Hand-over after the visit to our dealer in mobile crushers and drill rigs.

They want a bare rubber-track crawler chassis, hydraulically driven, to sell on to small machine builders. Each builder welds its own rig on top, and no two frames match, so a fixed hole pattern is no use. They expect 300 sets a year.

**Ratings**
- 8,000 kg all-up, of which 6,200 kg is payload.
- 1.9 km/h slow and 3.6 km/h fast.
- At least 60 kN pull in slow range.
- It must climb and hold 25 degrees fully loaded, and brake by itself if the oil is cut.

**Size**
- Width up to 2.0 m, length up to 2.9 m, tracks no higher than 700 mm.
- The builder's frame sits between the tracks: 900 mm of room there, on a mounting face no higher than 520 mm.
- Machines straddle spoil heaps, so keep a lane 700 mm wide and 280 mm high open under the middle.
- Ground pressure under 55 kPa, reckoned over track width and the distance between the end wheels.

**Host supply**
- 61 L/min a side at 22 MPa.
- Its hoses end in 60 degree cone nipples: G1/2 for the two working lines, G1/4 for case drain and speed selection.

**Duty**
- Mud, stone dust and kerbs. Stones get carried in between track and wheels, and that must not break anything.
- No greasing rounds on the running wheels. One person must be able to retighten a track from outside.

**Cost and shop**
- Works cost should stay under 9,000 euros a set.
- We are a plate-cutting, welding and machining shop. Only one of our mills takes a complete frame, and dies or moulds pay only on several thousand pieces a year.

## Design

## What eight tonnes asks of the tracks

Full weight is 8,000 × 9.81 = 78.5 kN. The ratings leave 8,000 − 6,200 = 1,800 kg for the chassis itself, so every plate has to earn its place.

With 2,053 between sprocket and idler and belts 400 wide, ground pressure is 78.5 / (2 × 0.4 × 2.053) = 48 kPa. The sprocket rides 14 clear of a hard floor and the idler 7.5, which eases turning. There the load stands on the 1,325 between the outer rollers, at about 74 kPa.

A 25 degree slope takes 78.5 × sin 25° = 33 kN, and about 7 kN more for rolling. The brief's 60 kN pull is therefore the harder demand.

## Main choices

| Question | Chosen | Alternative | Why it loses |
|---|---|---|---|
| Belt width | 400 | 300 or 350 | 64 kPa fails; 54.6 kPa leaves nothing in hand |
| Link between tracks | two square tubes | tubes plus a deck plate, 1,000 × 1,200 × 15 | adds 141 kg; the host brings its own deck |
| Side frame | folded channel, open below | welded box | more long seams to pay for; rollers are harder to reach; mud stays in |
| Yield for stones | coil spring | rigid adjuster | the stone's bulk goes straight into cords and bearings |
| | | gas accumulator | dearer, and needs its charge checked |

## Carrying the host on two beams

Track centres at 1,400 leave 1,000 between the belts. The beams are 150 × 150 × 10 tube, with flat tops at 465 and undersides at 315.

Suppose the whole payload stands at the middle of one beam. The moment is 60.8 × 1.4 / 4 = 21.3 kN m. Over a section modulus of about 233,000 mm³ that is 91 MPa. A 100 × 8 tube would stand at about 270 MPa before any shock.

The beams stand higher than the side frames. Each end is coped over the frame's shoulder, and a sloping cap carries the top wall down to the frame. Diaphragms inside the channel take the load on.

## A drive mostly inside the belt's width

The 21-tooth sprocket moves the belt 21 × 72.5 = 1,522 a turn, so 1.9 km/h needs 20.8 rpm. We buy a complete travel drive: a 49.2/26.3 ml piston motor, a disc brake and a 57.9:1 reducer.

- **Torque:** 49.2 ml × 22 MPa / 2π = 172 N m. Times 57.9 and 86% efficiency, that is 8,600 N m.
- **Pull:** 2 × 8,600 / 0.2423 = 71 kN. Fast range gives 4,600 N m and 38 kN, so steep slopes are for slow range.
- **Bearings:** the two main bearings straddle the belt's centre, so neither carries the belt pull overhung.
- **Mounting:** the drive's face is 70 inboard of the belt's centre. With the tensioner fully recoiled the belt pulls the sprocket with 92 kN, which bends the 25 motor plate with 92 × 0.07 = 6.4 kN m. A rib in line with the plate carries this to the first diaphragm and the inner rail.

The motor's tail sits in a rolled housing that reaches 103 inboard of the belt.

## Holding the belt tight and letting stones through

In reverse the stalled drive puts 71 kN on the idler. A softer spring would give way under the drive's own pull, so the preload must exceed that.

The spring is 36 bar, 180 outside, with 8.5 coils and a rate of 674 N/mm. Fitted 107 short of its free length it gives 72 kN, only just above the 71. Load tolerance can undo that, so its maker must guarantee at least 71 at 460 long. After 30 of recoil it gives 92 kN and 725 MPa in torsion, or about 1,000 with curvature. A 32 bar in the same 180 would already reach about 1,060 MPa before curvature.

A 63 grease ram behind the spring sets the tension, 60 back and 20 forward. Full recoil puts 92,400 / 3,117 = 30 MPa in the grease; the seal is rated at 40. The ram is also the spring's tie rod, and the spring seat sits on a one-piece cup, so no weld holds the spring captive.

## Wheels that live in mud

Six bottom rollers a side carry 78.5 / 12 = 6.5 kN each at rest. Each runs in oil on two 40 bushes behind floating face seals, so there is nothing to grease. A kerb can put a side's 39 kN on one roller; shaft, collars and bolts must still be calculated for it. The idler uses the same bushes and seals. At 92 kN its bushes see 92,400 / (2 × 40 × 37.5) = 31 MPa. One top roller a side, on sealed ball bearings, carries the upper run.

## Pieces and processes

| Pieces | Material | Process | What it asks |
|---|---|---|---|
| Channels | S355, 10 | laser, fold | one blank, inside radius 25 |
| End and motor plates, bulkheads, diaphragms, ribs, webs, posts, tabs, caps, gussets | S355, 8 to 25 | laser | flat outlines, sniped at bends |
| Rails, guide bars | S355 flat | saw | stock sections |
| Housing bands | S355, 8 | laser, roll | one radius |
| Cross beams | S355 tube | saw, mill | coped ends |
| Covers | S235, 4 | laser | flat |
| Roller halves | C45 | forge, turn, harden, grind | two alike, welded at the waist |
| Sprockets, idlers | 42CrMo4 | sand cast, mill, harden | draft, machining stock |
| Roller collars | ductile iron | cast, mill | draft |
| Shafts, rams, spring cups | 42CrMo4 | turn | round |
| Grease barrels, top rollers | C45 | turn | round |
| Slide blocks | S355 | mill | plain block |
| Spring seats, stop tubes, bearing spacers | S355 | laser, saw or bar, then turn | round |
| Yokes | S355 | laser, weld | flat plates |
| Recoil springs | spring steel | hot coil, temper, peen, preset | ground ends |
| Grommets | NBR | laser | flat sheet |

At 7,200 roller halves a year forging dies pay. At 600 sprockets and 600 idlers they do not, so those are cast. Laser-cut plate and the folded channel keep the frame free of tooling and serve the cost aim.

Only one mill takes a complete frame, so its work is kept to facing, boring and drilling the drive seats after the beams are welded on. This also lines up both sprockets.

Belts, drives, bushes, seals, ball bearings, valves, hoses and screws are bought. Forging, casting, hardening and coiling go outside too.

## Hoses

Four hoses a side leave the valve block forwards, pass a rubber grommet in the end plate and end in swivel nuts inboard of the side frame. They slide in the grommet, because hoses this short cannot take up their change of length under pressure between two fixed ends. The host must clamp its own hoses beyond a bend.

## Assembly and service

1. Weld the side frames, then join them to the beams in a jig. Add caps and gussets, machine the seats, tap the rails, paint.
2. Put the drives in from outboard and bolt them from inside the housing. Fit sprockets, hoses and grommets.
3. Bolt the rollers on.
4. Slide each idler in from the front with its tensioner. The barrel's cone guides it into the bulkhead.
5. Lever the belts on with the rams drawn in, pump in grease, fit the covers.

To retighten a track, take off the outer cover, held by two screws, and pump grease in.

## Check against the brief

| Target | Verdict |
|---|---|
| Payload 6,200 kg | beams at 91 MPa of S355's 355 at rest; shock, twist and coped ends to be worked out, then the welded frame tested |
| All-up 8,000 kg | to be tested: own mass estimated at 1,755 kg against 1,800; any excess must come out of the plates |
| Width 2,000, length 2,900 | met: 1,800; 2,631 with the idler fully forward |
| Track height 700 | met: 612 |
| Mounting face 520, room between tracks 900 | met: 465, flat and without holes; 1,000 |
| Open lane 700 × 280 | met: 794 × 315 |
| Ground pressure 55 kPa | met: 48 kPa as reckoned |
| Speeds | 1.9 km/h takes 59 and 3.6 km/h 60 of the 61 L/min, so leakage decides both: to be tested; if short, smaller motor displacements, for which the pull has room |
| Pull 60 kN, climb | met by calculation: 71 kN, slow range, where the ground grips |
| Hold 25 degrees, brake without oil | to be tested: about 4,000 N m a side; the drive's maker must state the brake's torque |
| Host connections | met: G1/2 and G1/4 swivel nuts |
| Stones | 30 of recoil provided; to be tested, once the stone size that uses it up and the motor plate's stress are known |
| No greasing, outside tensioning | met: wheels oil-filled or sealed, valve behind a two-screw cover |
| 300 a year | processes chosen for it; output to be tested, after adding up the frame mill's hours |
| 9,000 euros | not costed: needs quotes and shop hours; folded plate, shared bushes and seals, and flat laser parts serve it |

Trade-offs and open points:
- The motor housings hang to 115 above the floor beside the lane. Their tops are level with the beams, so a deck reaching back over them needs packing.
- The front rollers run 9.5 under the spring. With all play and tolerances taken up I estimate 1.5, so the tolerance chain must be summed before release.
- The spring depends on its heat treatment, peening and presetting. Ordinary cold-drawn wire will not do. Stress and life await its maker's word.
- The coped beam ends and the housing band are the first places for strain gauges.

design.py (build123d, millimetres) builds the pieces and their assembly, and ends with product, the parts list, where each made piece names the folder of its shop programs. Its other words: bodies: what moves as one, the first standing still; joins: how the copies of a body hold; joints: a tree, each at 0 in the pose drawn; stops: copies that meet at the end of a range; couples: gears, screws, belts and cables; followers: pushed along until they touch; rolls: how it runs on the floor; springs: their two ends; cables: drawn only; order: each copy with the way it comes from, and how far; show: about six seconds of the product at work; along: threaded on before the wire is fixed; carries: the load of its use; yearly: how many are made in a year; spec: the ratings, loads, sizes and flows of such a product; drives: what moves each axis; tools: tool points with their payload. Part 1 of 3:

FILE: design.py
"""Rubber-track crawler undercarriage, 8 t class: two hydraulic travel drives and two cross beams for the host's deck.

x runs across, y forward from the sprocket axis, z up from the floor. In a track unit, u is the distance outboard of the belt's centre.
"""
import functools
import math

from build123d import *


# ---- Layout
GAUGE = 1400
CENTRES = 2053  # sprocket to idler
AXIS_Z = 290  # height of both
SIDES = (-1, 1)  # left, right
SIDE_NAMES = ("left", "right")

# ---- Belt 400 x 72.5 x 78; heights count outward from its cords
BELT_W, BELT_PITCH, LINKS = 400, 72.5, 78
TREAD_H, TREAD_EDGE_H, CROWN_W = 33.5, 25, 220
CARCASS_H, CARCASS_EDGE_H, CARCASS_W, STRIP_H, STRIP_W = 9, 3, 300, 15, 70
INNER_H, INNER_EDGE_H, INNER_W = -15, -11, 140
BLOCK_TOP = [(38, 0), (196, -20), (196, 7), (93, 48), (71, 88), (38, 88)]  # a tread block: across, along
BLOCK_FOOT_H, BLOCK_DRAFT, BLOCK_BLEND, BLOCK_START = -6, 16, 80, 126
DIMPLE_W, DIMPLE_L, DIMPLE_H = 48, 36, 10.5  # pockets of the centre strip
GUIDE_H, GUIDE_X = -39, 35  # guide lugs of the cores, on which the rollers run
GUIDE_FOOT, GUIDE_TOP = (32, 62), (24, 54)  # across, along
RIB_H, RIB_X, RIB_FOOT, RIB_TOP = -20, 85, (90, 44), (70, 28)  # where each core swells the inner face
SEAM_AT, SEAM_W, SEAM_H = 68.9, 3, 1  # the mould's seam across the inner face, so many links on
BELT_PRESS = 0.7  # how far the rubber gives on each wheel
POCKET_W, POCKET_MOUTH, POCKET_FLOOR, POCKET_H = 37, 52, 26, 8  # between the cores, for the teeth

# ---- Side frame
FRAME_W, FRAME_T, FRAME_R, FRAME_TOP = 270, 10, 25, 395  # wall and bend radius
WALL_U = FRAME_W / 2 - FRAME_T  # inside of the walls
SHOULDER_R = FRAME_R + FRAME_T
SHOULDER_Z = FRAME_TOP - SHOULDER_R
RAIL_U, RAIL_W, RAIL_T, RAIL_Z, RAIL_END = 82, 65, 16, 162, 1950
WALL_Z = RAIL_Z + RAIL_T
END_Y, END_T, END_Z, END_OUT, END_R = 277, 20, (140, 400), 155, 15  # end plate
FRAME_Y = END_Y + END_T
NOSE_TOP_Y, NOSE_Y, NOSE_Z = 2120, 2155, (215, 315)
IDLER_SLOT_Y, IDLER_SLOT_W = 1740, 116
WINDOW_Y, WINDOW_L, WINDOW_H, WINDOW_R = 1220, 160, 66, 15  # over the grease valve
HATCH_L, HATCH_H, HATCH_SCREW_Y, HATCH_R = 220, 96, 95, 12
COVER_T, COVER_SCREW_D, COVER_SCREW_L, COVER_HOLE_D = 4, 10, 16, 11
GUIDE_BAR_Y, GUIDE_BAR_L, GUIDE_BAR_W, GUIDE_BAR_T, GUIDE_PLAY = 1630, 485, 40, 12, 1
WEB_U, WEB_T, WEB_SCALLOP_R = 91, 8, 14  # they close each guide bar to a box with the channel
BULKHEAD_T, BULKHEAD_Z, BULKHEAD_SNIPE = 25, 205, 28
DIAPHRAGM_T, SPRING_RING_T, SPRING_RING_Y = 10, 20, (1535, 1620)  # behind the rear beam, and behind the front one
SPRING_RING_BORE, SPRING_RING_GAP, SPRING_RING_Z = 200, 90, 135
DRIVE_RIB_T, DRIVE_RIB_Z, DRIVE_RIB_ARCH = 10, 170, 50
POST_T, POST_U, POST_TOE, POST_R = 25, -58, 85, 32

# ---- Motor housing
HOUSING_R, BAND_T, HOUSING_U = 175, 8, -303
HOUSING_FRONT_Z = (150, 388)
MOTOR_PLATE_U, MOTOR_PLATE_T, MOTOR_PLATE_LAND = -70, 25, 10  # the drive's seat
DRIVE_SEAT_D, DRIVE_SEAT_DEPTH = 292, 2
MOTOR_PLATE_BACK = MOTOR_PLATE_U + DRIVE_SEAT_DEPTH - MOTOR_PLATE_T
BAND_W = MOTOR_PLATE_BACK - HOUSING_U
COVER_SINK, COVER_GAP = 8, 1.5
TAB_W, TAB_L, TAB_T, TAB_HOLE, TAB_R = 36, 40, 10, 23, 8
TAB_TOP_Y, TAB_BOTTOM_Y, TAB_REAR_ANGLE = 165, 175, 165
HOSE_WINDOW_U, HOSE_WINDOW_Z, HOSE_WINDOW, HOSE_WINDOW_R = -197, 276, 80, 15  # inboard of the channel, clear of the drive's load and its welds
GROMMET_PRESS, GROMMET_SLIT = 0.8, 1

# ---- Cross beams; their ends are coped to the side frames, and fillet welded all round with a leg of 10
BEAM, BEAM_T, BEAM_R, BEAM_TOP, BEAM_Y = 150, 10, 15, 465, (535, 1585)  # wall
BEAM_END = (GAUGE - FRAME_W) / 2
BEAM_KNEE, CAP_ANGLE = BEAM_END - 60, 23  # where the top wall ends, and how the cap falls from there to the frame's top
CAP_T, CAP_W, CAP_TOE, COPE_TIP = 10, 138, 4, 3
CAP_SLOPE, CAP_Z = math.tan(math.radians(CAP_ANGLE)), BEAM_TOP - 9
CAP_L = (CAP_Z - FRAME_TOP) / math.sin(math.radians(CAP_ANGLE)) + CAP_TOE
BEAM_Z = BEAM_TOP - BEAM / 2
BEAM_TIP = BEAM_KNEE + (CAP_Z - FRAME_TOP - COPE_TIP) / CAP_SLOPE
GUSSET_L, GUSSET_W, GUSSET_T, GUSSET_Z, GUSSET_NOSE = 115, 105, 10, 330, 10

# ---- Bottom rollers
ROLLER_COUNT, ROLLER_FIRST, ROLLER_SPACING = 6, 385, 265
ROLLER_Y = [ROLLER_FIRST + k * ROLLER_SPACING for k in range(ROLLER_COUNT)]
ROLLER_D, ROLLER_FLANGE_D, ROLLER_WAIST_D, ROLLER_CHAMBER_D = 120, 145, 88, 56  # the front ones run under the recoil spring
ROLLER_Z = TREAD_H - GUIDE_H + ROLLER_D / 2
WAIST_U, TREAD_U, FLANGE_U, HUB_U, CHAMBER_U, WELD_BEVEL = 12, (20, 51), (55, 63), 66, 14, 4
BUSH_D, BUSH_L, BUSH_FLANGE_D, BUSH_FLANGE_T, BUSH_PRESS = 46, 37.5, 52, 2.5, 0.06
SEAL_D, SEAL_BORE, SEAL_DEPTH, SEAL_GAP = 70, 53, 9, 1
SEAL_U = HUB_U - SEAL_DEPTH
TORIC_CORD, TORIC_PRESS, TORIC_AT = 5.5, 0.55, 5.3  # squeezed by a fifth between the two ramps, so deep in its seat
SEAT_RAMP, RING_RAMP, SEAL_LIP, SEAL_LIP_L, RAMP_START = 10, 15, 0.5, 1.5, 3  # the ramps' angles; the seat's retaining lip
SHAFT_D, SHAFT_END_D, SHAFT_U, SHAFT_PLAY, SHAFT_END_PLAY, END_FLOAT = 40, 36, 113, 0.16, 0.04, 0.3  # pressing the bushes takes 0.05 of the play
SHOULDER_U = SEAL_U + BUSH_FLANGE_T + END_FLOAT
ORING_U, ORING_BORE, ORING_CORD, ORING_GROOVE = 70, 31, 3, (31.2, 4)  # groove: diameter, width
PIN_D, PIN_L, PIN_U, PIN_OFFSET = 8, 50, 99, 11
OIL_D, OIL_END_U, OIL_CROSS_D, OIL_CROSS_U, PLUG_D, PLUG_L, PLUG_TAP = 9, 8, 5, 12, 10, 8, 12
COLLAR_U, COLLAR_SEAT_U, COLLAR_PARTING, COLLAR_END = HUB_U + SEAL_GAP, 79.5, 81, 119
COLLAR_SHIELD_D, COLLAR_NOSE_D, COLLAR_BOSS_R, COLLAR_L, COLLAR_EAR_Y = 88, 50, 30, 142, 3.5
COLLAR_SEAT = RAIL_Z - ROLLER_Z
COLLAR_BOLT_X, COLLAR_BOLT_D, COLLAR_BOLT_L, COLLAR_GRIP, COLLAR_SPOT_D = 50, 16, 40, 23, 37
M16_CLEAR, M14_CLEAR, M12_CLEAR = 17.5, 15.5, 13.5
CAST_STOCK, CAST_DRAFT, LEAD_IN = 2.5, 2, 1
CLAMP_HOLE_D, CLAMP_HOLES, IDLER_CLAMP_R, SPROCKET_CLAMP_R, MOTOR_CLAMP_R = 7, 6, 150, 180, 155  # for the mill's screws

# ---- Top rollers
TOP_Y, TOP_Z, TOP_D, TOP_U, TOP_EDGE = 1030, 490, 100, 54, 3
BALL_BEARING = (30, 62, 16)  # 6206
TOP_BEARING_U = (-36, 22)
TOP_FLOOR_U, TOP_FLOOR_D, TOP_COLLAR_D, TOP_SPIGOT_D, TOP_SPIGOT_L = 44, 54, 37, 20, 24
CIRCLIP_D, CIRCLIP_T, CIRCLIP_SLOT, LIP_SEAL_W, LIP_SEAL_U = 65, 2, 2.15, 7, -52
TOP_BOLT_D, TOP_BOLT_L, TOP_TAP, TOP_DRILL = 12, 25, 28, 35
BEARING_PRESS, SPACER_D, SPACER_BORE = 0.015, 61.8, 54
SPACER_L = TOP_BEARING_U[1] - TOP_BEARING_U[0] - BALL_BEARING[2]

# ---- Idler and tensioner
IDLER_D, IDLER_U, IDLER_RIM_D, RIDGE_D, RIDGE_U = 420, 48, 380, 454, 17
IDLER_WEB_U, IDLER_HUB_D, IDLER_FILLET = 9, 96, 12
BLOCK_H, BLOCK_Y, BLOCK_OUT, BLOCK_STEP_Y, BLOCK_STEP_U = 86, (-135, 45), WALL_U - 1.5, -65, 82
BLOCK_BOLT_Y, BLOCK_BOLT_D, BLOCK_BOLT_L, BLOCK_COUNTERBORE = (-85, -115), 12, 45, (20, 14)
ARM_T, ARM_H = 20, 56
YOKE_T, YOKE_U, YOKE_H = 25, 92, 76
RECOIL, SLACKEN, TIGHTEN = 30, 60, 20  # the recoil gives the belt 60 for a stone; the drive's pull takes none of it
NUT_D, NUT_AF, NUT_H, NUT_PITCH, ROD_PAST = 30, 46, 30, 3.5, 6
YOKE_Y = CENTRES - RIDGE_D / 2 - 8 - RECOIL - ROD_PAST - NUT_H  # its front face
ARM_L = CENTRES + BLOCK_STEP_Y - YOKE_Y
SPRING_D, SPRING_WIRE, SPRING_COILS, SPRING_FREE, SPRING_L = 180, 36, 8.5, 567, 460  # 72 kN fitted, more than the drive's 71 in reverse; 92 kN and 725 MPa at full recoil
SEAT_T, SLEEVE_D, SLEEVE_BORE, SLEEVE_L, SLEEVE_FLOOR = 20, 104, 93, 166, 25
SLEEVE_COLLAR_D, SLEEVE_COLLAR_T, SLEEVE_DRAIN_D, SLEEVE_SPIGOT_D, SLEEVE_SPIGOT_L = 120, 8, 12, 93, 12
SEAT_BORE, RAM_SEAT_D, CAGE_PRESS = 105, 40, 0.08
STOP_D, STOP_T = 101.6, 5
ROD_D, ROD_HOLE_D = 36, 37
SPRING_Y = YOKE_Y - YOKE_T - SPRING_L
RAM_D, RAM_L, RAM_PLAY, RAM_BEVEL = 63, 172, 0.06, (6, 2)
SLEEVE_Y = SPRING_Y - SEAT_T - SLEEVE_COLLAR_T
STOP_Y = SLEEVE_Y + SLEEVE_L + SLEEVE_FLOOR - SLEEVE_SPIGOT_L
STOP_L = YOKE_Y - YOKE_T - RECOIL - STOP_Y
RAM_Y = SLEEVE_Y + SLEEVE_L - RAM_L
ROD_L = YOKE_Y - 6 - RAM_Y  # from the ram's end to the step under the thread
ROD_END = YOKE_Y + NUT_H + ROD_PAST - RAM_Y
RELIEF_D, RELIEF_W = 25, 6
BARREL_D, BARREL_BASE, BARREL_DEPTH, BARREL_GAP = 90, 65, 170, 0.15
SPIGOT_D, SPIGOT_L, SPIGOT_HOLE_D, SPIGOT_TIP_D, SPIGOT_CONE = 40, 18, 40.5, 8, 48  # the cone finds the hole from 16 off; the unit's tail hangs 11 low in the guides
BARREL_Y = RAM_Y - SLACKEN - BARREL_BASE
BARREL_L = BARREL_BASE + BARREL_DEPTH
WIPER_D, WIPER_H, WIPER_GROOVE, WIPER_LAND = 71, 7, 5, 2  # wiper 63 x 71 x 5/7; a land is the way from the barrel's mouth to the groove
CUP_D, CUP_H, CUP_GROOVE, CUP_LAND = 78, 10, 11, 14  # U-cup 63 x 78 x 10
GUIDE_RING_D, GUIDE_RING_W, GUIDE_RING_GROOVE, GUIDE_RING_LANDS = 68, 14.8, 15, (30, 62)  # guide rings 63 x 68 x 15
VALVE_AT, VALVE_SEAT, VALVE_D, VALVE_PITCH, VALVE_L, VALVE_TAP, VALVE_SPOT_D, GREASE_WAY_D = 50, 42, 16, 1.5, 18, 20, 28, 18
BONDED_SEAL = (16.7, 24, 1.5)
DOWEL_AT, DOWEL_L, DOWEL_DEPTH, DOWEL_HOLE_D = 35, 30, 15, 12

# ---- Sprocket
TEETH, SPROCKET_U, TOOTH_TIP_R, TOOTH_ROOT_W, TOOTH_TIP_W, TOOTH_FILLET = 21, 17, 249, 40, 19, 6
PITCH_R = TEETH * BELT_PITCH / (2 * math.pi)
TOOTH_ROOT_R = PITCH_R + INNER_H + BELT_PRESS
SPROCKET_RIM_R, SPROCKET_FACE_R, SPROCKET_FACES = 198, 172, (-2, 15)
SPROCKET_BORE, SPROCKET_PCD, SPROCKET_BOLT_D, SPROCKET_BOLT_L, DRIVE_BOLTS = 265.2, 300, 14, 35, 12

# ---- Travel drive: 49.2 / 26.3 ml axial piston motor, disc brake and two planetary stages
PILOT_D, PILOT_PLAY, CASE_PCD, CASE_BOLT_D, CASE_BOLT_L = 210, 0.07, 250, 16, 45  # the drive's face to the frame; the pilot is H8/h8
CASE_FLANGE_D, CASE_FLANGE_T = 284, 25
HUB_D, HUB_FLANGE_D, DRIVE_FLANGE_T = 265, 330, 22  # its face to the sprocket
CASE_D, CASE_U, POSTS_U, HUB_END_U, END_COVER_T = 190, -165, 38, 114, 10
MAIN_BEARING, MAIN_BEARING_U = (170, 215, 22), (-22, 4)
MAIN_SEAL, MAIN_SEAL_U = (196, 226), -35.5  # bore, outside; its running face
MODULE, RING_TEETH, SUN_TEETH, BACKLASH = 2.5, 91, (11, 17), 0.5  # input stage, output stage
PLANET_TEETH = [(RING_TEETH - z) // 2 for z in SUN_TEETH]
PLANET_R = [MODULE * (a + b) / 2 for a, b in zip(SUN_TEETH, PLANET_TEETH)]
PLANET_U, PLANET_PIN_D, NEEDLE_D = ((93, 109), (40, 82)), (20, 34), (28, 46)
PLANET_ANGLES = (0, 120, 240)
CARRIER_RATIO = -RING_TEETH / SUN_TEETH[1]
MOTOR_RATIO = CARRIER_RATIO - RING_TEETH / SUN_TEETH[0] * (1 - CARRIER_RATIO)  # -57.9
PLANET_RATIO = ((1 - CARRIER_RATIO) * RING_TEETH / PLANET_TEETH[0], RING_TEETH / PLANET_TEETH[1])  # on their pins, for a turn of the hub
MOTOR_ROOM_D, MOTOR_FLOOR_U, BRAKE_ROOM_D, BRAKE_U, BRAKE_DISC_T = 120, -22, 152, -112, 3
MOTOR_SHAFT_D, MOTOR_BEARING_U, CYLINDER_D, CYLINDER_U = 30, (-183, -20), 96, (-159, -88)
SUN_SHAFT_D, SPLINE_TEETH, SPLINE_ROOT_D, SPLINE_U = 21, 14, 18, (10, 34)
PISTONS, PISTON_D, PISTON_PCD, PISTON_L, PISTON_FLOOR_U = 9, 18, 68, 74, -146
SWASH_D, SWASH_BORE, SWASH_U, SWASH_ANGLE, SWASH_TILT = 104, 44, -55, 17.5, 7.9  # tilted onto its second seat it stands at 9.6 degrees: high range
SWASH_BALL_D, SWASH_BALLS = 14, [(-17, -36), (-17, 36)]
SWASH_PISTON_X, SWASH_PISTON_L = 43, 26
VALVE_BLOCK, VALVE_BLOCK_R = (130, 150, 85), 10

# ---- Hoses
PORT_DEPTH = 16
LINES = {  # thread, pitch, hexagon, bore, hose outside
    "large": (20.96, 1.814, 27, 12, 20),  # G1/2, DN12
    "small": (13.16, 1.337, 19, 6, 13),  # G1/4, DN6
}
PORTS = [  # size, u, height above the axis: the block is the same either way up
    ("large", -195, 21), ("large", -195, -21),  # A and B
    ("small", -232, 36), ("small", -232, 0), ("small", -232, -36),  # drain, range pilot, drain
]
OUTLET_Y, OUTLET_PITCH = 372, 40  # the hoses' free ends, for the host's nipples
OUTLETS = [(HOSE_WINDOW_U + a * OUTLET_PITCH / 2, HOSE_WINDOW_Z + b * OUTLET_PITCH / 2) for a in (1, -1) for b in (1, -1)]
HOSES = list(zip(PORTS, OUTLETS))  # the lower drain has no hose and is plugged, so that the case stays full
STUD_L, ADAPTER_H, SWIVEL_GAP, SWIVEL_L, FERRULE_L = 14, 8, 2, 20, 35
HOSE_END_L = SWIVEL_GAP + SWIVEL_L + FERRULE_L

BASE = (Align.CENTER, Align.CENTER, Align.MIN)
HUNG = (Align.CENTER, Align.CENTER, Align.MAX)


def polar(r, degrees):
    return r * math.cos(math.radians(degrees)), r * math.sin(math.radians(degrees))


def outline(points, plane=Plane.XY, corners=None):
    """A flat figure through the points; corners: a radius for each point's number."""
    with BuildSketch(plane) as figure:
        with BuildLine():
            Polyline(*points, close=True)
        make_face()
        for k, radius in (corners or {}).items():
            fillet(vertices().sort_by_distance(points[k])[0], radius)
    return figure.sketch


def section(points, corners=None):
    """Half the section of a round piece, from (radius, z)."""
    return outline(points, Plane.XZ, corners)


def ring(bore, d, z0, z1):
    return section([(bore / 2, z0), (d / 2, z0), (d / 2, z1), (bore / 2, z1)])


def hexagon(across_flats, z=0):
    with BuildSketch(Plane.XY.offset(z)) as figure:
        RegularPolygon(across_flats / 2, 6, major_radius=False)
    return figure.sketch


def both_ways(half):
    """A profile from its half above z = 0."""
    return [(r, -z) for r, z in reversed(half)] + list(half)


# ======== Belt

BELT_WHEELS = [  # centre and radius of the cords' path, in the order in which the belt passes
    (0, AXIS_Z, PITCH_R),
    (TOP_Y, TOP_Z, TOP_D / 2 - GUIDE_H),
    (CENTRES, AXIS_Z, IDLER_D / 2 - GUIDE_H),
    (ROLLER_Y[-1], ROLLER_Z, ROLLER_D / 2 - GUIDE_H),
    (ROLLER_Y[0], ROLLER_Z, ROLLER_D / 2 - GUIDE_H),
]


@functools.cache
def belt_runs():
    """For each wheel: the angle at which the belt meets it, the angle it wraps, and the straight run to the next."""
    leaves, runs = [], []
    for (ya, za, ra), (yb, zb, rb) in zip(BELT_WHEELS, BELT_WHEELS[1:] + BELT_WHEELS[:1]):
        span = math.hypot(yb - ya, zb - za)
        leaves.append(math.atan2(zb - za, yb - ya) + math.acos((ra - rb) / span))
        runs.append(math.sqrt(span**2 - (ra - rb) ** 2))
    return [(leaves[k - 1], (leaves[k - 1] - leaves[k]) % math.tau, runs[k]) for k in range(len(runs))]


def belt_plane(links):
    """The belt's own frame, so many links on from the rear of the sprocket: x across, y along, z outward."""
    length = sum(r * wrap + run for (_, _, r), (_, wrap, run) in zip(BELT_WHEELS, belt_runs()))
    s = (links * length / LINKS + PITCH_R * ((belt_runs()[0][0] - math.pi) % math.tau)) % length
    for (y, z, r), (meets, wrap, run) in zip(BELT_WHEELS, belt_runs()):
        if s <= r * wrap + run:
            a, on = meets - min(s / r, wrap), max(s - r * wrap, 0)
            return Plane((0, y + r * math.cos(a) + on * math.sin(a), z + r * math.sin(a) - on * math.cos(a)), (1, 0, 0), (0, math.cos(a), math.sin(a)))
        s -= r * wrap + run


def belt_face(height):
    """All that lies inside the belt's layer at that height."""
    arcs = [[(y + (r + height) * math.cos(meets - wrap * f), z + (r + height) * math.sin(meets - wrap * f)) for f in (0, 0.5, 1)] for (y, z, r), (meets, wrap, _) in zip(BELT_WHEELS, belt_runs())]
    with BuildSketch(Plane.YZ) as layer:
        with BuildLine():
            for arc, following in zip(arcs, arcs[1:] + arcs[:1]):
                ThreePointArc(*arc)
                Line(arc[2], following[0])
        make_face()
    return layer.sketch


def frustum(foot, top, h0, h1, x=0):
    with BuildPart() as lug:
        for size, h in ((foot, h0), (top, h1)):
            with BuildSketch(Plane.XY.offset(h)), Locations((x, 0)):
                Rectangle(*size)
        loft(ruled=True)
    return lug.part


def tread_block(side):
    top = outline([(side * x, y) for x, y in BLOCK_TOP], Plane.XY.offset(TREAD_H + 1))
    top = fillet(top.vertices().sort_by_distance((side * BLOCK_TOP[3][0], BLOCK_TOP[3][1], TREAD_H))[0], BLOCK_BLEND)
    with BuildPart() as block:
        extrude(top, TREAD_H + 1 - BLOCK_FOOT_H, dir=(0, 0, -1), taper=-BLOCK_DRAFT)
    return block.part


def belt_section(half, links):
    """A section across the belt from its right half, so many links on."""
    place = belt_plane(links)
    return outline(half + [(-x, h) for x, h in reversed(half)], Plane(place.origin, (1, 0, 0), -place.y_dir))


def core_lug(side):
    """A guide lug, and the rib over its core's wing."""
    with BuildPart() as lug:
        add(frustum(GUIDE_FOOT, GUIDE_TOP, INNER_H + 2, GUIDE_H - BELT_PRESS, side * GUIDE_X))
        add(frustum(RIB_FOOT, RIB_TOP, INNER_EDGE_H, RIB_H, side * RIB_X))
    return lug.part


def make_track():
    """Rubber track 400 x 72.5 x 78 as it lies on its wheels; the steel cores and cords are one with the rubber."""
    inner, edge = [(INNER_W / 2, INNER_H), (BELT_W / 2, INNER_EDGE_H)], BELT_W / 2 + 1
    crown = belt_section(inner + [(BELT_W / 2, TREAD_EDGE_H), (CROWN_W / 2, TREAD_H)], LINKS / 8)
    carcass = belt_section([(edge, INNER_H - 1), (edge, CARCASS_EDGE_H), (CARCASS_W / 2, CARCASS_H), (STRIP_W / 2, CARCASS_H), (STRIP_W / 2, STRIP_H)], LINKS / 8)
    seam = belt_section([(x, h - SEAM_H) for x, h in inner] + [(BELT_W / 2, 0)], SEAM_AT)
    blocks, lugs = {side: tread_block(side) for side in SIDES}, [core_lug(side) for side in SIDES]
    pocket = frustum((POCKET_W, POCKET_MOUTH), (POCKET_W, POCKET_FLOOR), INNER_H - 4, POCKET_H)
    dimple = frustum((DIMPLE_W - 4, DIMPLE_L - 6), (DIMPLE_W, DIMPLE_L), DIMPLE_H, STRIP_H + 1)
    with BuildPart() as envelope:
        sweep(crown, belt_face(0).wire())
    with BuildPart() as track:
        sweep(carcass, belt_face(0).wire())
        add([belt_plane(k + BLOCK_START / BELT_PITCH) * blocks[-1 if k % 2 else 1] for k in range(LINKS)])
        add(envelope.part, mode=Mode.INTERSECT)
        extrude(seam, SEAM_W / 2, both=True)
        add([belt_plane(k + 0.5) * lug for k in range(LINKS) for lug in lugs])
        add([belt_plane(k) * hollow for k in range(LINKS) for hollow in (pocket, dimple)], mode=Mode.SUBTRACT)
    return track.part


# ======== Welded frame

NOSE = [(RAIL_END, WALL_Z), (NOSE_Y, NOSE_Z[0]), (NOSE_Y, NOSE_Z[1]), (NOSE_TOP_Y, SHOULDER_Z - FRAME_T)]
HATCH_SCREWS = [(WINDOW_Y + k * HATCH_SCREW_Y, AXIS_Z) for k in (-1, 1)]


def channel(side):
    """The side frame's inverted channel, about the belt's centre plane; side tells its outer wall."""
    with BuildPart() as frame:
        for half, top, r, mode in ((FRAME_W / 2, FRAME_TOP, SHOULDER_R, Mode.ADD), (WALL_U, FRAME_TOP - FRAME_T, FRAME_R, Mode.SUBTRACT)):
            shape = outline([(-half, WALL_Z), (half, WALL_Z), (half, top), (-half, top)], Plane.XZ.offset(-FRAME_Y), {2: r, 3: r})
            extrude(shape, NOSE_Y - FRAME_Y, dir=(0, 1, 0), mode=mode)
        extrude(outline([(FRAME_Y, WALL_Z), *NOSE, (NOSE_TOP_Y, FRAME_TOP + 1), (FRAME_Y, FRAME_TOP + 1)], Plane.YZ), FRAME_W, both=True, mode=Mode.INTERSECT)
        with BuildSketch(Plane.XY.offset(FRAME_TOP)), Locations((0, NOSE_TOP_Y)):
            SlotOverall(2 * (NOSE_TOP_Y - IDLER_SLOT_Y), IDLER_SLOT_W, rotation=90)
        extrude(amount=-FRAME_T, mode=Mode.SUBTRACT)
        with BuildSketch(Plane.YZ):
            with Locations((WINDOW_Y, AXIS_Z)):
                RectangleRounded(WINDOW_L, WINDOW_H, WINDOW_R)
            with Locations(HATCH_SCREWS):
                Circle(COVER_SCREW_D / 2)
        extrude(amount=side * FRAME_W, mode=Mode.SUBTRACT)
    return frame.part


def make_right_channel():
    return channel(1)


def make_left_channel():
    with BuildPart() as frame:
        add(mirror(make_right_channel(), Plane.YZ, mode=Mode.PRIVATE))
    return frame.part


RAIL_HOLES = [(y + k * COLLAR_BOLT_X - FRAME_Y, PIN_U - RAIL_U - RAIL_W / 2) for y in ROLLER_Y for k in (-1, 1)]


def make_roller_rail():
    """Flat bar under a wall's edge, tapped for the roller collars."""
    with BuildPart() as rail:
        Box(RAIL_END - FRAME_Y, RAIL_W, RAIL_T, align=(Align.MIN, Align.CENTER, Align.CENTER))
        with Locations(RAIL_HOLES):
            Hole(COLLAR_BOLT_D / 2)
    return rail.part


def make_end_plate():
    """Closes the channel and is the housing's front wall: x is u, y counts from the sprocket's height."""
    with BuildPart() as plate:
        with BuildSketch():
            with Locations(((END_OUT + HOUSING_U) / 2, sum(END_Z) / 2 - AXIS_Z)):
                Rectangle(END_OUT - HOUSING_U, END_Z[1] - END_Z[0])
            fillet(vertices().group_by(Axis.X)[-1], END_R)
            with Locations((HOSE_WINDOW_U, HOSE_WINDOW_Z - AXIS_Z)):
                RectangleRounded(HOSE_WINDOW, HOSE_WINDOW, HOSE_WINDOW_R, mode=Mode.SUBTRACT)
        extrude(amount=END_T)
    return plate.part


def make_hose_grommet():
    """Fills the end plate's window and carries the four hoses, which can slide in it; it is slit to go over them."""
    with BuildPart() as grommet:
        with BuildSketch():
            RectangleRounded(HOSE_WINDOW + 2 * GROMMET_PRESS, HOSE_WINDOW + 2 * GROMMET_PRESS, HOSE_WINDOW_R + GROMMET_PRESS)
            for (size, _, _), (u, z) in HOSES:
                with Locations((u - HOSE_WINDOW_U, z - HOSE_WINDOW_Z)):
                    Circle(LINES[size][4] / 2, mode=Mode.SUBTRACT)
                    Rectangle(HOSE_WINDOW / 2, GROMMET_SLIT, align=(Align.MIN if u > HOSE_WINDOW_U else Align.MAX, Align.CENTER), mode=Mode.SUBTRACT)
        extrude(amount=END_T)
    return grommet.part


def housing_angles():
    """Where the housing's upper and lower straights leave its round end, from the forward direction."""
    return [math.degrees(math.atan2(z - AXIS_Z, END_Y) + way * math.acos(HOUSING_R / math.hypot(END_Y, z - AXIS_Z))) for z, way in ((HOUSING_FRONT_Z[1], 1), (HOUSING_FRONT_Z[0], -1))]


def on_straight(r, angle, y):
    """The point at y on the tangent that leaves a circle of radius r at that angle."""
    a = math.radians(angle)
    return y, (r - y * math.cos(a)) / math.sin(a)


def teardrop(r, front):
    top, bottom = housing_angles()
    with BuildSketch() as figure:
        with BuildLine():
            ThreePointArc(polar(r, top), (-r, 0), polar(r, bottom))
            Polyline(polar(r, bottom), on_straight(r, bottom, front), on_straight(r, top, front), polar(r, top))
        make_face()
    return figure.sketch


def band_straight(angle):
    """Length of the band's straight, whose outer corner meets the end plate."""
    return math.dist(polar(HOUSING_R, angle), on_straight(HOUSING_R, angle, END_Y))


def make_housing_band():
    top, bottom = housing_angles()
    ends = {}
    with BuildPart() as band:
        with BuildSketch():
            with BuildLine():
                for r in (HOUSING_R, HOUSING_R - BAND_T):
                    ThreePointArc(polar(r, top), (-r, 0), polar(r, bottom))
                    for angle, way in ((top, -90), (bottom, 90)):
                        ends[r, angle] = Line(polar(r, angle), Vector(polar(r, angle)) + Vector(polar(band_straight(angle), angle + way))) @ 1
                for angle in (top, bottom):
                    Line(ends[HOUSING_R, angle], ends[HOUSING_R - BAND_T, angle])
            make_face()
        extrude(amount=BAND_W)
    return band.part


def bolt_circle(d):
    return [polar(d / 2, 360 * k / DRIVE_BOLTS) for k in range(DRIVE_BOLTS)]


def clamp_holes(r):
    return [polar(r, 360 * k / CLAMP_HOLES) for k in range(CLAMP_HOLES)]


def make_motor_plate():
    """The right one. Travel drive face: pilot 210 H8, twelve M16 on a circle of 250; it is faced, bored and drilled on the welded frame."""
    with BuildPart() as plate:
        extrude(teardrop(HOUSING_R + MOTOR_PLATE_LAND, END_Y), MOTOR_PLATE_T / 2, both=True)
        with Locations((0, 0, MOTOR_PLATE_T / 2)):
            CounterBoreHole(PILOT_D / 2, DRIVE_SEAT_D / 2, DRIVE_SEAT_DEPTH)
        chamfer(edges().filter_by(GeomType.CIRCLE).filter_by(lambda edge: abs(edge.radius - PILOT_D / 2) < 0.1).sort_by(Axis.Z)[-1], LEAD_IN)
        with Locations(bolt_circle(CASE_PCD)):
            Hole(M16_CLEAR / 2)
        with Locations(clamp_holes(MOTOR_CLAMP_R)):
            Hole(CLAMP_HOLE_D / 2)
    return plate.part


def make_left_motor_plate():
    with BuildPart() as plate:
        add(mirror(make_motor_plate(), Plane.XY, mode=Mode.PRIVATE))
    return plate.part


def cover_screws():
    """Each screw's place in the housing, and the direction from it to the band."""
    top, bottom = housing_angles()
    r = HOUSING_R - BAND_T - TAB_HOLE
    rear = math.sqrt((HOUSING_R - BAND_T) ** 2 - (TAB_W / 2) ** 2) - TAB_HOLE
    return [(on_straight(r, top, TAB_TOP_Y), top), (on_straight(r, bottom, TAB_BOTTOM_Y), bottom), (polar(rear, TAB_REAR_ANGLE), TAB_REAR_ANGLE)]


def make_cover_tab():
    with BuildPart() as tab:
        with BuildSketch():
            with Locations((TAB_HOLE - TAB_L / 2, 0)):
                Rectangle(TAB_L, TAB_W)
            fillet(vertices().group_by(Axis.X)[0], TAB_R)
        extrude(amount=TAB_T)
        Hole(COVER_SCREW_D / 2)
    return tab.part


def make_motor_cover():
    with BuildPart() as cover:
        extrude(teardrop(HOUSING_R - BAND_T - COVER_GAP, END_Y - COVER_GAP), COVER_T)
        with Locations([at for at, _ in cover_screws()]):
            Hole(COVER_HOLE_D / 2)
    return cover.part


def make_tensioner_cover():
    with BuildPart() as cover:
        with BuildSketch():
            RectangleRounded(HATCH_L, HATCH_H, HATCH_R)
        extrude(amount=COVER_T)
        with GridLocations(2 * HATCH_SCREW_Y, 0, 2, 1):
            Hole(COVER_HOLE_D / 2)
    return cover.part


def across_channel(low):
    """The channel's inside from that height up, its corners sniped to clear the bends: x is u, y counts from the sprocket's height."""
    with BuildSketch() as figure:
        with Locations((0, low - AXIS_Z)):
            Rectangle(2 * WALL_U, FRAME_TOP - FRAME_T - low, align=(Align.CENTER, Align.MIN))
        chamfer(vertices().group_by(Axis.Y)[-1], BULKHEAD_SNIPE)
    return figure.sketch


def make_spring_bulkhead():
    """Takes the tensioner's thrust. The barrel's spigot enters it, and its pin does so only with the valve toward the window."""
    with BuildPart() as plate:
        extrude(across_channel(BULKHEAD_Z), BULKHEAD_T)
        Hole(SPIGOT_HOLE_D / 2)
        with Locations((DOWEL_AT, 0)):
            Hole(DOWEL_HOLE_D / 2)
    return plate.part


def make_diaphragm():
    """Carries a side wall of the rear beam on through the channel."""
    with BuildPart() as plate:
        extrude(across_channel(BULKHEAD_Z), DIAPHRAGM_T)
    return plate.part


def make_ring_diaphragm():
    """Carries the front beam on through the channel, round the spring, and ties the two rails between the rollers."""
    with BuildPart() as plate:
        with BuildSketch():
            add(across_channel(WALL_Z))
            with Locations((0, SPRING_RING_Z - AXIS_Z)):
                Rectangle(2 * RAIL_U, WALL_Z - SPRING_RING_Z, align=(Align.CENTER, Align.MIN))
            Circle(SPRING_RING_BORE / 2, mode=Mode.SUBTRACT)
            Rectangle(SPRING_RING_GAP, SPRING_RING_BORE, align=(Align.CENTER, Align.MIN), mode=Mode.SUBTRACT)
        extrude(amount=SPRING_RING_T)
    return plate.part


def make_drive_rib():
    """Carries the motor plate on inside the channel, from the end plate to the first diaphragm and from the top to the inner rail: x is y, y is z."""
    with BuildPart() as rib:
        with BuildSketch():
            with Locations((FRAME_Y, DRIVE_RIB_Z)):
                Rectangle(BEAM_Y[0] - BEAM / 2 - FRAME_Y, FRAME_TOP - FRAME_T - DRIVE_RIB_Z, align=Align.MIN)
            with Locations((ROLLER_FIRST, ROLLER_Z)):
                Circle(DRIVE_RIB_ARCH, mode=Mode.SUBTRACT)
        extrude(amount=DRIVE_RIB_T)
    return rib.part


def make_guide_bar():
    with BuildPart() as bar:
        Box(GUIDE_BAR_W, GUIDE_BAR_L, GUIDE_BAR_T, align=(Align.CENTER, Align.MIN, Align.CENTER))
    return bar.part


GUIDE_BAR_Z = BLOCK_H / 2 + GUIDE_PLAY + GUIDE_BAR_T  # from the idler's axis to a bar's back


def make_upper_web():
    """Between an upper guide bar and the channel's top: x is y, y is z."""
    with BuildPart() as web, Locations((GUIDE_BAR_Y, AXIS_Z + GUIDE_BAR_Z)):
        Box(GUIDE_BAR_L, FRAME_TOP - FRAME_T - AXIS_Z - GUIDE_BAR_Z, WEB_T, align=Align.MIN)
    return web.part


def make_lower_web():
    """Between a lower guide bar and the rail; it rises with the nose, and is scalloped over the last roller's bolts."""
    end, top = GUIDE_BAR_Y + GUIDE_BAR_L, AXIS_Z - GUIDE_BAR_Z
    rise = (NOSE_Z[0] - WALL_Z) * (end - RAIL_END) / (NOSE_Y - RAIL_END)
    with BuildPart() as web:
        extrude(outline([(GUIDE_BAR_Y, WALL_Z), (RAIL_END, WALL_Z), (end, WALL_Z + rise), (end, top), (GUIDE_BAR_Y, top)]), WEB_T)
        with Locations([(ROLLER_Y[-1] + k * COLLAR_BOLT_X, WALL_Z) for k in (-1, 1)]):
            Hole(WEB_SCALLOP_R)
    return web.part


def make_roller_post():
    """Upright at the rear, raked at the front."""
    foot, toe = FRAME_TOP - TOP_Z, FRAME_TOP - TOP_Z + POST_T / 2
    angle = math.degrees(math.atan2(toe, POST_TOE) + math.acos(POST_R / math.hypot(POST_TOE, toe)))
    with BuildPart() as post:
        with BuildSketch():
            with BuildLine():
                ThreePointArc(polar(POST_R, angle), (0, POST_R), (-POST_R, 0))
                Polyline((-POST_R, 0), (-POST_R, foot), (POST_TOE, foot), (POST_TOE, toe), polar(POST_R, angle))
            make_face()
        extrude(amount=POST_T)
        Hole(TOP_SPIGOT_D / 2)
    return post.part


BEAM_STEP = BEAM / 2 - BEAM_T - 0.5  # just under the top wall
BEAM_MITRE = [(BEAM_KNEE + (CAP_Z - BEAM_Z - BEAM_STEP) / CAP_SLOPE, BEAM_STEP), (BEAM_TIP, FRAME_TOP + COPE_TIP - BEAM_Z)]


def make_cross_beam():
    """Square tube. Its side walls run on over the frames' shoulders, and are cut back above to clear the belts."""
    above = [(BEAM_KNEE, BEAM / 2), (BEAM_KNEE, BEAM_STEP), *BEAM_MITRE, (BEAM_TIP, BEAM / 2)]
    below = [(BEAM_END, -BEAM / 2), (BEAM_END, FRAME_TOP - BEAM_Z), (BEAM_TIP, FRAME_TOP - BEAM_Z), (BEAM_TIP, -BEAM / 2)]
    with BuildPart() as beam:
        with BuildSketch(Plane.YZ):
            RectangleRounded(BEAM, BEAM, BEAM_R)
            RectangleRounded(BEAM - 2 * BEAM_T, BEAM - 2 * BEAM_T, BEAM_R - BEAM_T, mode=Mode.SUBTRACT)
        extrude(amount=BEAM_TIP, both=True)
        for side in SIDES:
            for cut, corners in ((above, None), (below, {1: SHOULDER_R})):
                extrude(outline([(side * x, z) for x, z in cut], Plane.XZ, corners), BEAM, both=True, mode=Mode.SUBTRACT)
    return beam.part


def make_beam_cap():
    """Its toe is bevelled underneath to lie flat on the frame; its square ends leave open grooves for the welds."""
    with BuildPart() as cap:
        extrude(outline([(0, 0), (CAP_L - CAP_TOE, 0), (CAP_L, CAP_TOE * CAP_SLOPE), (CAP_L, CAP_T), (0, CAP_T)], Plane.XZ), CAP_W / 2, both=True)
    return cap.part


def make_gusset():
    """The corner is sniped to clear the beam's weld."""
    n = GUSSET_NOSE
    with BuildPart() as gusset:
        extrude(outline([(n, 0), (GUSSET_L, 0), (GUSSET_L, n), (n, GUSSET_W), (0, GUSSET_W), (0, n)]), GUSSET_T / 2, both=True)
    return gusset.part


# ======== Rollers and idler: z is u

def seal_seat(d):
    """Seat of a floating face seal's toric as (radius, depth), from the mouth: lead-in, retaining lip, relief, and the ramp to the floor."""
    r = d / 2
    return [(r + SEAL_LIP, 0), (r, SEAL_LIP), (r, SEAL_LIP_L), (r + SEAL_LIP, SEAL_LIP_L), (r + SEAL_LIP, RAMP_START), (seat_ramp(d, SEAL_DEPTH), SEAL_DEPTH)]


def seat_ramp(d, depth):
    return d / 2 + SEAL_LIP - (depth - RAMP_START) * math.tan(math.radians(SEAT_RAMP))


HUB_BORE = [(BUSH_D / 2, SEAL_U - LEAD_IN), (BUSH_D / 2 + LEAD_IN, SEAL_U), *[(r, HUB_U - depth) for r, depth in reversed(seal_seat(SEAL_D))]]
ROLLER_OUTSIDE = [
    (ROLLER_WAIST_D / 2 - WELD_BEVEL, 0), (ROLLER_WAIST_D / 2, WELD_BEVEL), (ROLLER_WAIST_D / 2, WAIST_U), (ROLLER_D / 2 - 2, TREAD_U[0] - 2), (ROLLER_D / 2, TREAD_U[0]),
    (ROLLER_D / 2, TREAD_U[1]), (ROLLER_FLANGE_D / 2, FLANGE_U[0]), (ROLLER_FLANGE_D / 2, FLANGE_U[1]), (ROLLER_FLANGE_D / 2 - (HUB_U - FLANGE_U[1]), HUB_U),
]
ROLLER_CHAMBER = [(ROLLER_CHAMBER_D / 2, 0), (ROLLER_CHAMBER_D / 2, CHAMBER_U), (BUSH_D / 2, CHAMBER_U + (ROLLER_CHAMBER_D - BUSH_D) / 2)]


def make_roller_half():
    """Two are welded at the waist on a mandrel, and their bush and seal seats are then ground in line; the oil lies in the chamber between the bushes."""
    with BuildPart() as half:
        revolve(section(ROLLER_OUTSIDE + HUB_BORE[::-1] + ROLLER_CHAMBER[::-1]), Axis.Z)
    return half.part


def shaft_half():
    r, groove, width = (SHAFT_END_D - SHAFT_END_PLAY) / 2, ORING_GROOVE[0] / 2, ORING_GROOVE[1] / 2
    journal = (SHAFT_D - SHAFT_PLAY) / 2
    return [
        (journal, SHOULDER_U - 0.3), (journal - 0.3, SHOULDER_U), (r, SHOULDER_U),
        (r, ORING_U - width), (groove, ORING_U - width), (groove, ORING_U + width), (r, ORING_U + width), (r, SHAFT_U - 2), (r - 1, SHAFT_U),
    ]


def drill_point(d, angle=118):
    return d / 2 / math.tan(math.radians(angle / 2))


def stepped_shaft(far_pin):
    """Fixed shaft with the oil way."""
    oil = [(PLUG_D / 2, SHAFT_U), (PLUG_D / 2, SHAFT_U - PLUG_TAP), (OIL_D / 2, SHAFT_U - PLUG_TAP), (OIL_D / 2, OIL_END_U), (0, OIL_END_U - drill_point(OIL_D, 140)), (0, -SHAFT_U)]
    with BuildPart() as shaft:
        revolve(section(both_ways(shaft_half()) + oil), Axis.Z)
        with Locations(Plane.XZ):
            with Locations((PIN_OFFSET, PIN_U), (far_pin, -PIN_U)):
                Hole(PIN_D / 2)
            with Locations((0, OIL_CROSS_U)):
                Hole(OIL_CROSS_D / 2)
    return shaft.part


def make_roller_shaft():
    return stepped_shaft(-PIN_OFFSET)


def make_idler_shaft():
    return stepped_shaft(PIN_OFFSET)


def seal_housing(stock_r):
    """What is cut from the face of a collar or slide block: all round its thrust nose, the seal's recess, and the bore."""
    nose, bore = COLLAR_NOSE_D / 2, SHAFT_END_D / 2
    return section([
        (0, SHOULDER_U - 10), (stock_r, SHOULDER_U - 10), (stock_r, COLLAR_U), *[(r, COLLAR_U + depth) for r, depth in seal_seat(SEAL_D)],
        (nose, COLLAR_U + SEAL_DEPTH), (nose, SHOULDER_U), (bore + 0.6, SHOULDER_U), (bore, SHOULDER_U + 0.6), (bore, COLLAR_END + 20), (0, COLLAR_END + 20),
    ])


def collar_casting():
    """The roller collar as it leaves the sand."""
    slope = math.tan(math.radians(CAST_DRAFT))
    low, face = SHOULDER_U - CAST_STOCK + 0.3, COLLAR_U - CAST_STOCK
    shield, nose = COLLAR_SHIELD_D / 2, COLLAR_NOSE_D / 2 + CAST_STOCK
    with BuildPart() as casting:
        revolve(section([(0, low), (nose, low), (nose + 1, face), (shield - slope * (COLLAR_PARTING - face), face), (shield, COLLAR_PARTING), (0, COLLAR_PARTING)]), Axis.Z)
        with BuildSketch(Plane.XY.offset(COLLAR_PARTING)):
            with Locations((0, COLLAR_EAR_Y)):
                Rectangle(COLLAR_L, COLLAR_SEAT + CAST_STOCK + 1 - COLLAR_EAR_Y, align=(Align.CENTER, Align.MIN))
            with Locations((0, COLLAR_EAR_Y + 6)):
                RectangleRounded(2 * COLLAR_BOSS_R, 2 * (COLLAR_BOSS_R + COLLAR_EAR_Y + 6), COLLAR_BOSS_R - 4)
            with Locations((0, COLLAR_SEAT + CAST_STOCK + 1)):
                Rectangle(COLLAR_L, COLLAR_L, align=(Align.CENTER, Align.MIN), mode=Mode.SUBTRACT)
            fillet(vertices().filter_by(lambda v: abs(v.X) > COLLAR_L / 2 - 1), 4)
        extrude(amount=COLLAR_END - COLLAR_PARTING, taper=CAST_DRAFT)
    return casting.part


def make_roller_collar():
    with BuildPart() as collar:
        add(collar_casting())
        revolve(seal_housing(COLLAR_L), Axis.Z, mode=Mode.SUBTRACT)
        with Locations((0, COLLAR_SEAT, COLLAR_SEAT_U)):
            Box(2 * COLLAR_L, COLLAR_L, COLLAR_L, align=(Align.CENTER, Align.MIN, Align.MIN), mode=Mode.SUBTRACT)
        with Locations(Plane.XZ.offset(COLLAR_GRIP - COLLAR_SEAT)):
            with Locations((-COLLAR_BOLT_X, PIN_U), (COLLAR_BOLT_X, PIN_U)):
                Hole(M16_CLEAR / 2)
                Cylinder(COLLAR_SPOT_D / 2, COLLAR_L, align=BASE, mode=Mode.SUBTRACT)
            with Locations((PIN_OFFSET, PIN_U)):
                Hole(PIN_D / 2)
    return collar.part


def idler_casting():
    """The idler as it leaves the sand, with stock on hub faces and treads."""
    slope, s = math.tan(math.radians(CAST_DRAFT + 1)), CAST_STOCK
    hub, rim, tread = IDLER_HUB_D / 2, IDLER_RIM_D / 2, IDLER_D / 2
    half = [
        (RIDGE_D / 2, 0), (RIDGE_D / 2 - slope * RIDGE_U, RIDGE_U + s), (tread + s + slope * IDLER_U, RIDGE_U + s), (tread + s, IDLER_U), (rim + slope * IDLER_U, IDLER_U),
        (rim, IDLER_WEB_U), (hub + slope * HUB_U, IDLER_WEB_U), (hub, HUB_U + s), (0, HUB_U + s),
    ]
    points = both_ways(half[1:])
    points.insert(len(half) - 1, half[0])
    radii = {half[2]: s, half[5]: IDLER_FILLET, half[6]: IDLER_FILLET}
    with BuildPart() as casting:
        revolve(section(points, {k: radii[r, abs(z)] for k, (r, z) in enumerate(points) if (r, abs(z)) in radii}), Axis.Z)
    return casting.part


def make_idler_wheel():
    with BuildPart() as wheel:
        add(idler_casting())
        for way in (-1, 1):
            revolve(ring(IDLER_D, 2 * RIDGE_D, way * RIDGE_U, way * HUB_U), Axis.Z, mode=Mode.SUBTRACT)
        revolve(section(both_ways(HUB_BORE + [(IDLER_HUB_D, HUB_U), (IDLER_HUB_D, 2 * HUB_U), (0, 2 * HUB_U)])), Axis.Z, mode=Mode.SUBTRACT)
        with Locations(clamp_holes(IDLER_CLAMP_R)):
            Hole(CLAMP_HOLE_D / 2)
    return wheel.part


def make_slide_block():
    with BuildPart() as block:
        with Locations((BLOCK_Y[0], 0, SHOULDER_U)):
            Box(BLOCK_Y[1] - BLOCK_Y[0], BLOCK_H, BLOCK_OUT - SHOULDER_U, align=(Align.MIN, Align.CENTER, Align.MIN))
        revolve(seal_housing(-2 * BLOCK_Y[0]), Axis.Z, mode=Mode.SUBTRACT)
        with Locations((BLOCK_STEP_Y, 0, BLOCK_STEP_U)):
            Box(BLOCK_H, 2 * BLOCK_H, BLOCK_H, align=(Align.MAX, Align.CENTER, Align.MAX), mode=Mode.SUBTRACT)
        with Locations([(x, 0, BLOCK_OUT) for x in BLOCK_BOLT_Y]):
            CounterBoreHole(M12_CLEAR / 2, BLOCK_COUNTERBORE[0] / 2, BLOCK_COUNTERBORE[1])
        with Locations(Plane.XZ), Locations((PIN_OFFSET, PIN_U)):
            Hole(PIN_D / 2)
    return block.part


TOP_BORE = [
    (BALL_BEARING[1] / 2 + LEAD_IN, -TOP_U), ((BALL_BEARING[1] - BEARING_PRESS) / 2, -TOP_U + LEAD_IN), ((BALL_BEARING[1] - BEARING_PRESS) / 2, TOP_BEARING_U[1] + BALL_BEARING[2]),
    (TOP_FLOOR_D / 2, TOP_BEARING_U[1] + BALL_BEARING[2]), (TOP_FLOOR_D / 2, TOP_FLOOR_U), (0, TOP_FLOOR_U),
]
CIRCLIP_U = TOP_BEARING_U[0] - CIRCLIP_SLOT


def make_top_roller():
    with BuildPart() as shell:
        Cylinder(TOP_D / 2, 2 * TOP_U)
        chamfer(edges().filter_by(GeomType.CIRCLE), TOP_EDGE)
        revolve(section([(0, -TOP_U), *TOP_BORE]), Axis.Z, mode=Mode.SUBTRACT)
        revolve(ring(0, CIRCLIP_D, CIRCLIP_U, TOP_BEARING_U[0]), Axis.Z, mode=Mode.SUBTRACT)
    return shell.part

def make_bearing_spacer():
    """Between the top roller's outer rings."""
    with BuildPart() as spacer:
        Cylinder(SPACER_D / 2, SPACER_L, align=BASE)
        Hole(SPACER_BORE / 2)
    return spacer.part


def top_shaft_outside():
    seat, spigot, collar, c = (BALL_BEARING[0] + BEARING_PRESS) / 2, TOP_SPIGOT_D / 2 - 0.025, TOP_COLLAR_D / 2, 0.5
    a, b, root = TOP_BEARING_U[0] + BALL_BEARING[2], TOP_BEARING_U[1], POST_U - TOP_SPIGOT_L
    tip = b + BALL_BEARING[2] + 1
    return [
        (spigot - c, root), (spigot, root + c), (spigot, POST_U), (seat - c, POST_U), (seat, POST_U + c),
        (seat, a), (collar, a), (collar, b), (seat, b), (seat, tip - c), (seat - c, tip),
    ]


def make_top_roller_shaft():
    outside, core = top_shaft_outside(), TOP_BOLT_D - 1.8
    root = outside[0][1]
    tapped = [(0, root + TOP_DRILL + drill_point(core, 140)), (core / 2, root + TOP_DRILL), (core / 2, root + TOP_TAP), (TOP_BOLT_D / 2, root + TOP_TAP), (TOP_BOLT_D / 2, root)]
    with BuildPart() as shaft:
        revolve(section(outside + [(0, outside[-1][1])] + tapped), Axis.Z)
    return shaft.part


# ======== Tensioner: z runs forward

def make_yoke_plate():
    with BuildPart() as plate:
        with BuildSketch():
            Circle(SPRING_D / 2)
            RectangleRounded(2 * YOKE_U, YOKE_H, TAB_R)
        extrude(amount=YOKE_T)
        Hole(ROD_HOLE_D / 2)
    return plate.part


def make_yoke_arm():
    """Its end butts on the slide block's step, so the screws take no thrust."""
    with BuildPart() as arm:
        with Locations((BLOCK_STEP_Y, 0)):
            Box(ARM_L, ARM_H, ARM_T, align=(Align.MAX, Align.CENTER, Align.MIN))
        with Locations([(x, 0) for x in BLOCK_BOLT_Y]):
            Hole(BLOCK_BOLT_D / 2)
    return arm.part


def make_spring_seat():
    """Pressed onto the sleeve up to its collar, which takes the spring's force."""
    with BuildPart() as seat:
        Cylinder(SPRING_D / 2, SEAT_T, align=BASE)
        Hole(SEAT_BORE / 2)
        chamfer(edges().filter_by(GeomType.CIRCLE).group_by(SortBy.RADIUS)[0], LEAD_IN)
    return seat.part


def sleeve_outside():
    collar, seat, spigot, r = SLEEVE_COLLAR_D / 2, (SEAT_BORE + CAGE_PRESS) / 2, (SLEEVE_SPIGOT_D + CAGE_PRESS) / 2, SLEEVE_D / 2
    seat_end, end = SLEEVE_COLLAR_T + SEAT_T, SLEEVE_L + SLEEVE_FLOOR
    return [
        (collar - LEAD_IN, 0), (collar, LEAD_IN), (collar, SLEEVE_COLLAR_T), (seat, SLEEVE_COLLAR_T), (seat, seat_end), (r, seat_end + 3),
        (r, end - SLEEVE_SPIGOT_L), (spigot, end - SLEEVE_SPIGOT_L), (spigot, end - LEAD_IN), (spigot - LEAD_IN, end),
    ]


SLEEVE_INSIDE = [
    (SLEEVE_BORE / 2 + LEAD_IN, 0), (SLEEVE_BORE / 2, LEAD_IN), (SLEEVE_BORE / 2, SLEEVE_L - LEAD_IN), (SLEEVE_BORE / 2 - LEAD_IN, SLEEVE_L),
    (RAM_SEAT_D / 2 + LEAD_IN, SLEEVE_L), (RAM_SEAT_D / 2, SLEEVE_L + LEAD_IN), (RAM_SEAT_D / 2, SLEEVE_L + SLEEVE_FLOOR),
]
SLEEVE_DRAIN_AT = SLEEVE_L - SLEEVE_DRAIN_D


def make_seat_sleeve():
    """A cup in one piece, so that no weld holds the spring: its floor is pressed onto the ram up to the shoulder, and the rear coils lie round it and the barrel."""
    with BuildPart() as sleeve:
        revolve(section(sleeve_outside() + SLEEVE_INSIDE[::-1]), Axis.Z)
        for plane in (Plane.XZ, Plane.YZ):
            with Locations(plane), Locations((0, SLEEVE_DRAIN_AT)):
                Hole(SLEEVE_DRAIN_D / 2)
    return sleeve.part


def make_stop_tube():
    """Centres the spring's front coils, and ends the recoil before they close; it is pressed onto the sleeve up to the shoulder."""
    with BuildPart() as tube:
        Cylinder(STOP_D / 2, STOP_L, align=BASE)
        Hole(STOP_D / 2 - STOP_T)
        Cylinder(SLEEVE_SPIGOT_D / 2, SLEEVE_SPIGOT_L + 2, align=BASE, mode=Mode.SUBTRACT)
        Cone((SLEEVE_SPIGOT_D + LEAD_IN) / 2, SLEEVE_SPIGOT_D / 2, LEAD_IN / 2, align=BASE, mode=Mode.SUBTRACT)
    return tube.part


def make_recoil_spring():
    with BuildPart() as spring:
        Cylinder(SPRING_D / 2, SPRING_L, align=BASE)
        Hole(SPRING_D / 2 - SPRING_WIRE)
    return spring.part


def ram_outside():
    r, seat, rod, screw = (RAM_D - RAM_PLAY) / 2, (RAM_SEAT_D + CAGE_PRESS) / 2, ROD_D / 2, NUT_D / 2
    return [
        (r - RAM_BEVEL[1], 0), (r, RAM_BEVEL[0]), (r, RAM_L - 1), (r - 1, RAM_L), (seat, RAM_L), (seat, RAM_L + SLEEVE_FLOOR - 1), (rod, RAM_L + SLEEVE_FLOOR + 5),
        (rod, ROD_L - RELIEF_W - 1), (rod - 1, ROD_L - RELIEF_W), (screw, ROD_L - RELIEF_W), (screw, ROD_END - 2.5), (screw - 2.5, ROD_END),
    ]


def make_ram():
    """Ram of the grease cylinder and tie rod of the spring in one."""
    with BuildPart() as ram:
        revolve(section([(0, 0), *ram_outside(), (0, ROD_END)]), Axis.Z)
        revolve(ring(RELIEF_D, NUT_D + 1, ROD_L - RELIEF_W, ROD_L), Axis.Z, mode=Mode.SUBTRACT)
    return ram.part


BARREL_OUTSIDE = [
    (SPIGOT_TIP_D / 2, -SPIGOT_L - SPIGOT_CONE), (SPIGOT_D / 2, -SPIGOT_L), (SPIGOT_D / 2, 0),
    (BARREL_D / 2 - 1, 0), (BARREL_D / 2, 1), (BARREL_D / 2, BARREL_L - 1), (BARREL_D / 2 - 1, BARREL_L),
]
BARREL_BORE = [  # wider at the mouth, for the wiper's lip
    (WIPER_D / 2 - 2, BARREL_L), (WIPER_D / 2 - 2, BARREL_L - WIPER_LAND - 1), (RAM_D / 2 + BARREL_GAP, BARREL_L - WIPER_LAND - 1), (RAM_D / 2 + BARREL_GAP, BARREL_BASE),
]
BARREL_GROOVES = [(WIPER_D, WIPER_LAND, WIPER_GROOVE), (CUP_D, CUP_LAND, CUP_GROOVE), *[(GUIDE_RING_D, land, GUIDE_RING_GROOVE) for land in GUIDE_RING_LANDS]]


def make_grease_barrel():
    """The ram runs on two guide rings in the grease, behind the U-cup and a wiper. The valve's port and the pin lie toward x."""
    core = VALVE_D - VALVE_PITCH
    with BuildPart() as barrel:
        revolve(section([(0, BARREL_OUTSIDE[0][1]), *BARREL_OUTSIDE, *BARREL_BORE, (0, BARREL_BASE)]), Axis.Z)
        for d, land, width in BARREL_GROOVES:
            revolve(ring(0, d, BARREL_L - land - width, BARREL_L - land), Axis.Z, mode=Mode.SUBTRACT)
        with Locations(Plane.YZ.offset(VALVE_SEAT)), Locations((0, VALVE_AT)):
            Cylinder(VALVE_SPOT_D / 2, BARREL_D, align=BASE, mode=Mode.SUBTRACT)
            Cylinder(VALVE_D / 2, VALVE_TAP, align=HUNG, mode=Mode.SUBTRACT)
            Cylinder(core / 2, VALVE_SEAT + GREASE_WAY_D / 2, align=HUNG, mode=Mode.SUBTRACT)
        with Locations((0, 0, VALVE_AT)):
            Cylinder(GREASE_WAY_D / 2, BARREL_BASE, align=BASE, mode=Mode.SUBTRACT)
        with Locations((DOWEL_AT, 0, 0)):
            Cylinder(PIN_D / 2, DOWEL_DEPTH, align=BASE, mode=Mode.SUBTRACT)
    return barrel.part


# ======== Sprocket: z is u

def sprocket_teeth(inset, z):
    """The toothed outline, inset for draft; a tooth points to the rear."""
    step, root = 360 / TEETH, TOOTH_ROOT_R - inset
    flanks = ((TOOTH_ROOT_R, -TOOTH_ROOT_W), (TOOTH_TIP_R, -TOOTH_TIP_W), (TOOTH_TIP_R, TOOTH_TIP_W), (TOOTH_ROOT_R, TOOTH_ROOT_W))
    corners = [polar(r - inset, 180 + math.degrees((w - math.copysign(inset, w)) / 2 / r)) for r, w in flanks]
    with BuildLine() as tooth:
        FilletPolyline(polar(root, 180 - step / 2), *corners, polar(root, 180 + step / 2), radius=TOOTH_FILLET)
    with BuildSketch(Plane.XY.offset(z)) as teeth:
        make_face([edge.rotate(Axis.Z, k * step) for k in range(TEETH) for edge in tooth.edges()])
    return teeth.sketch
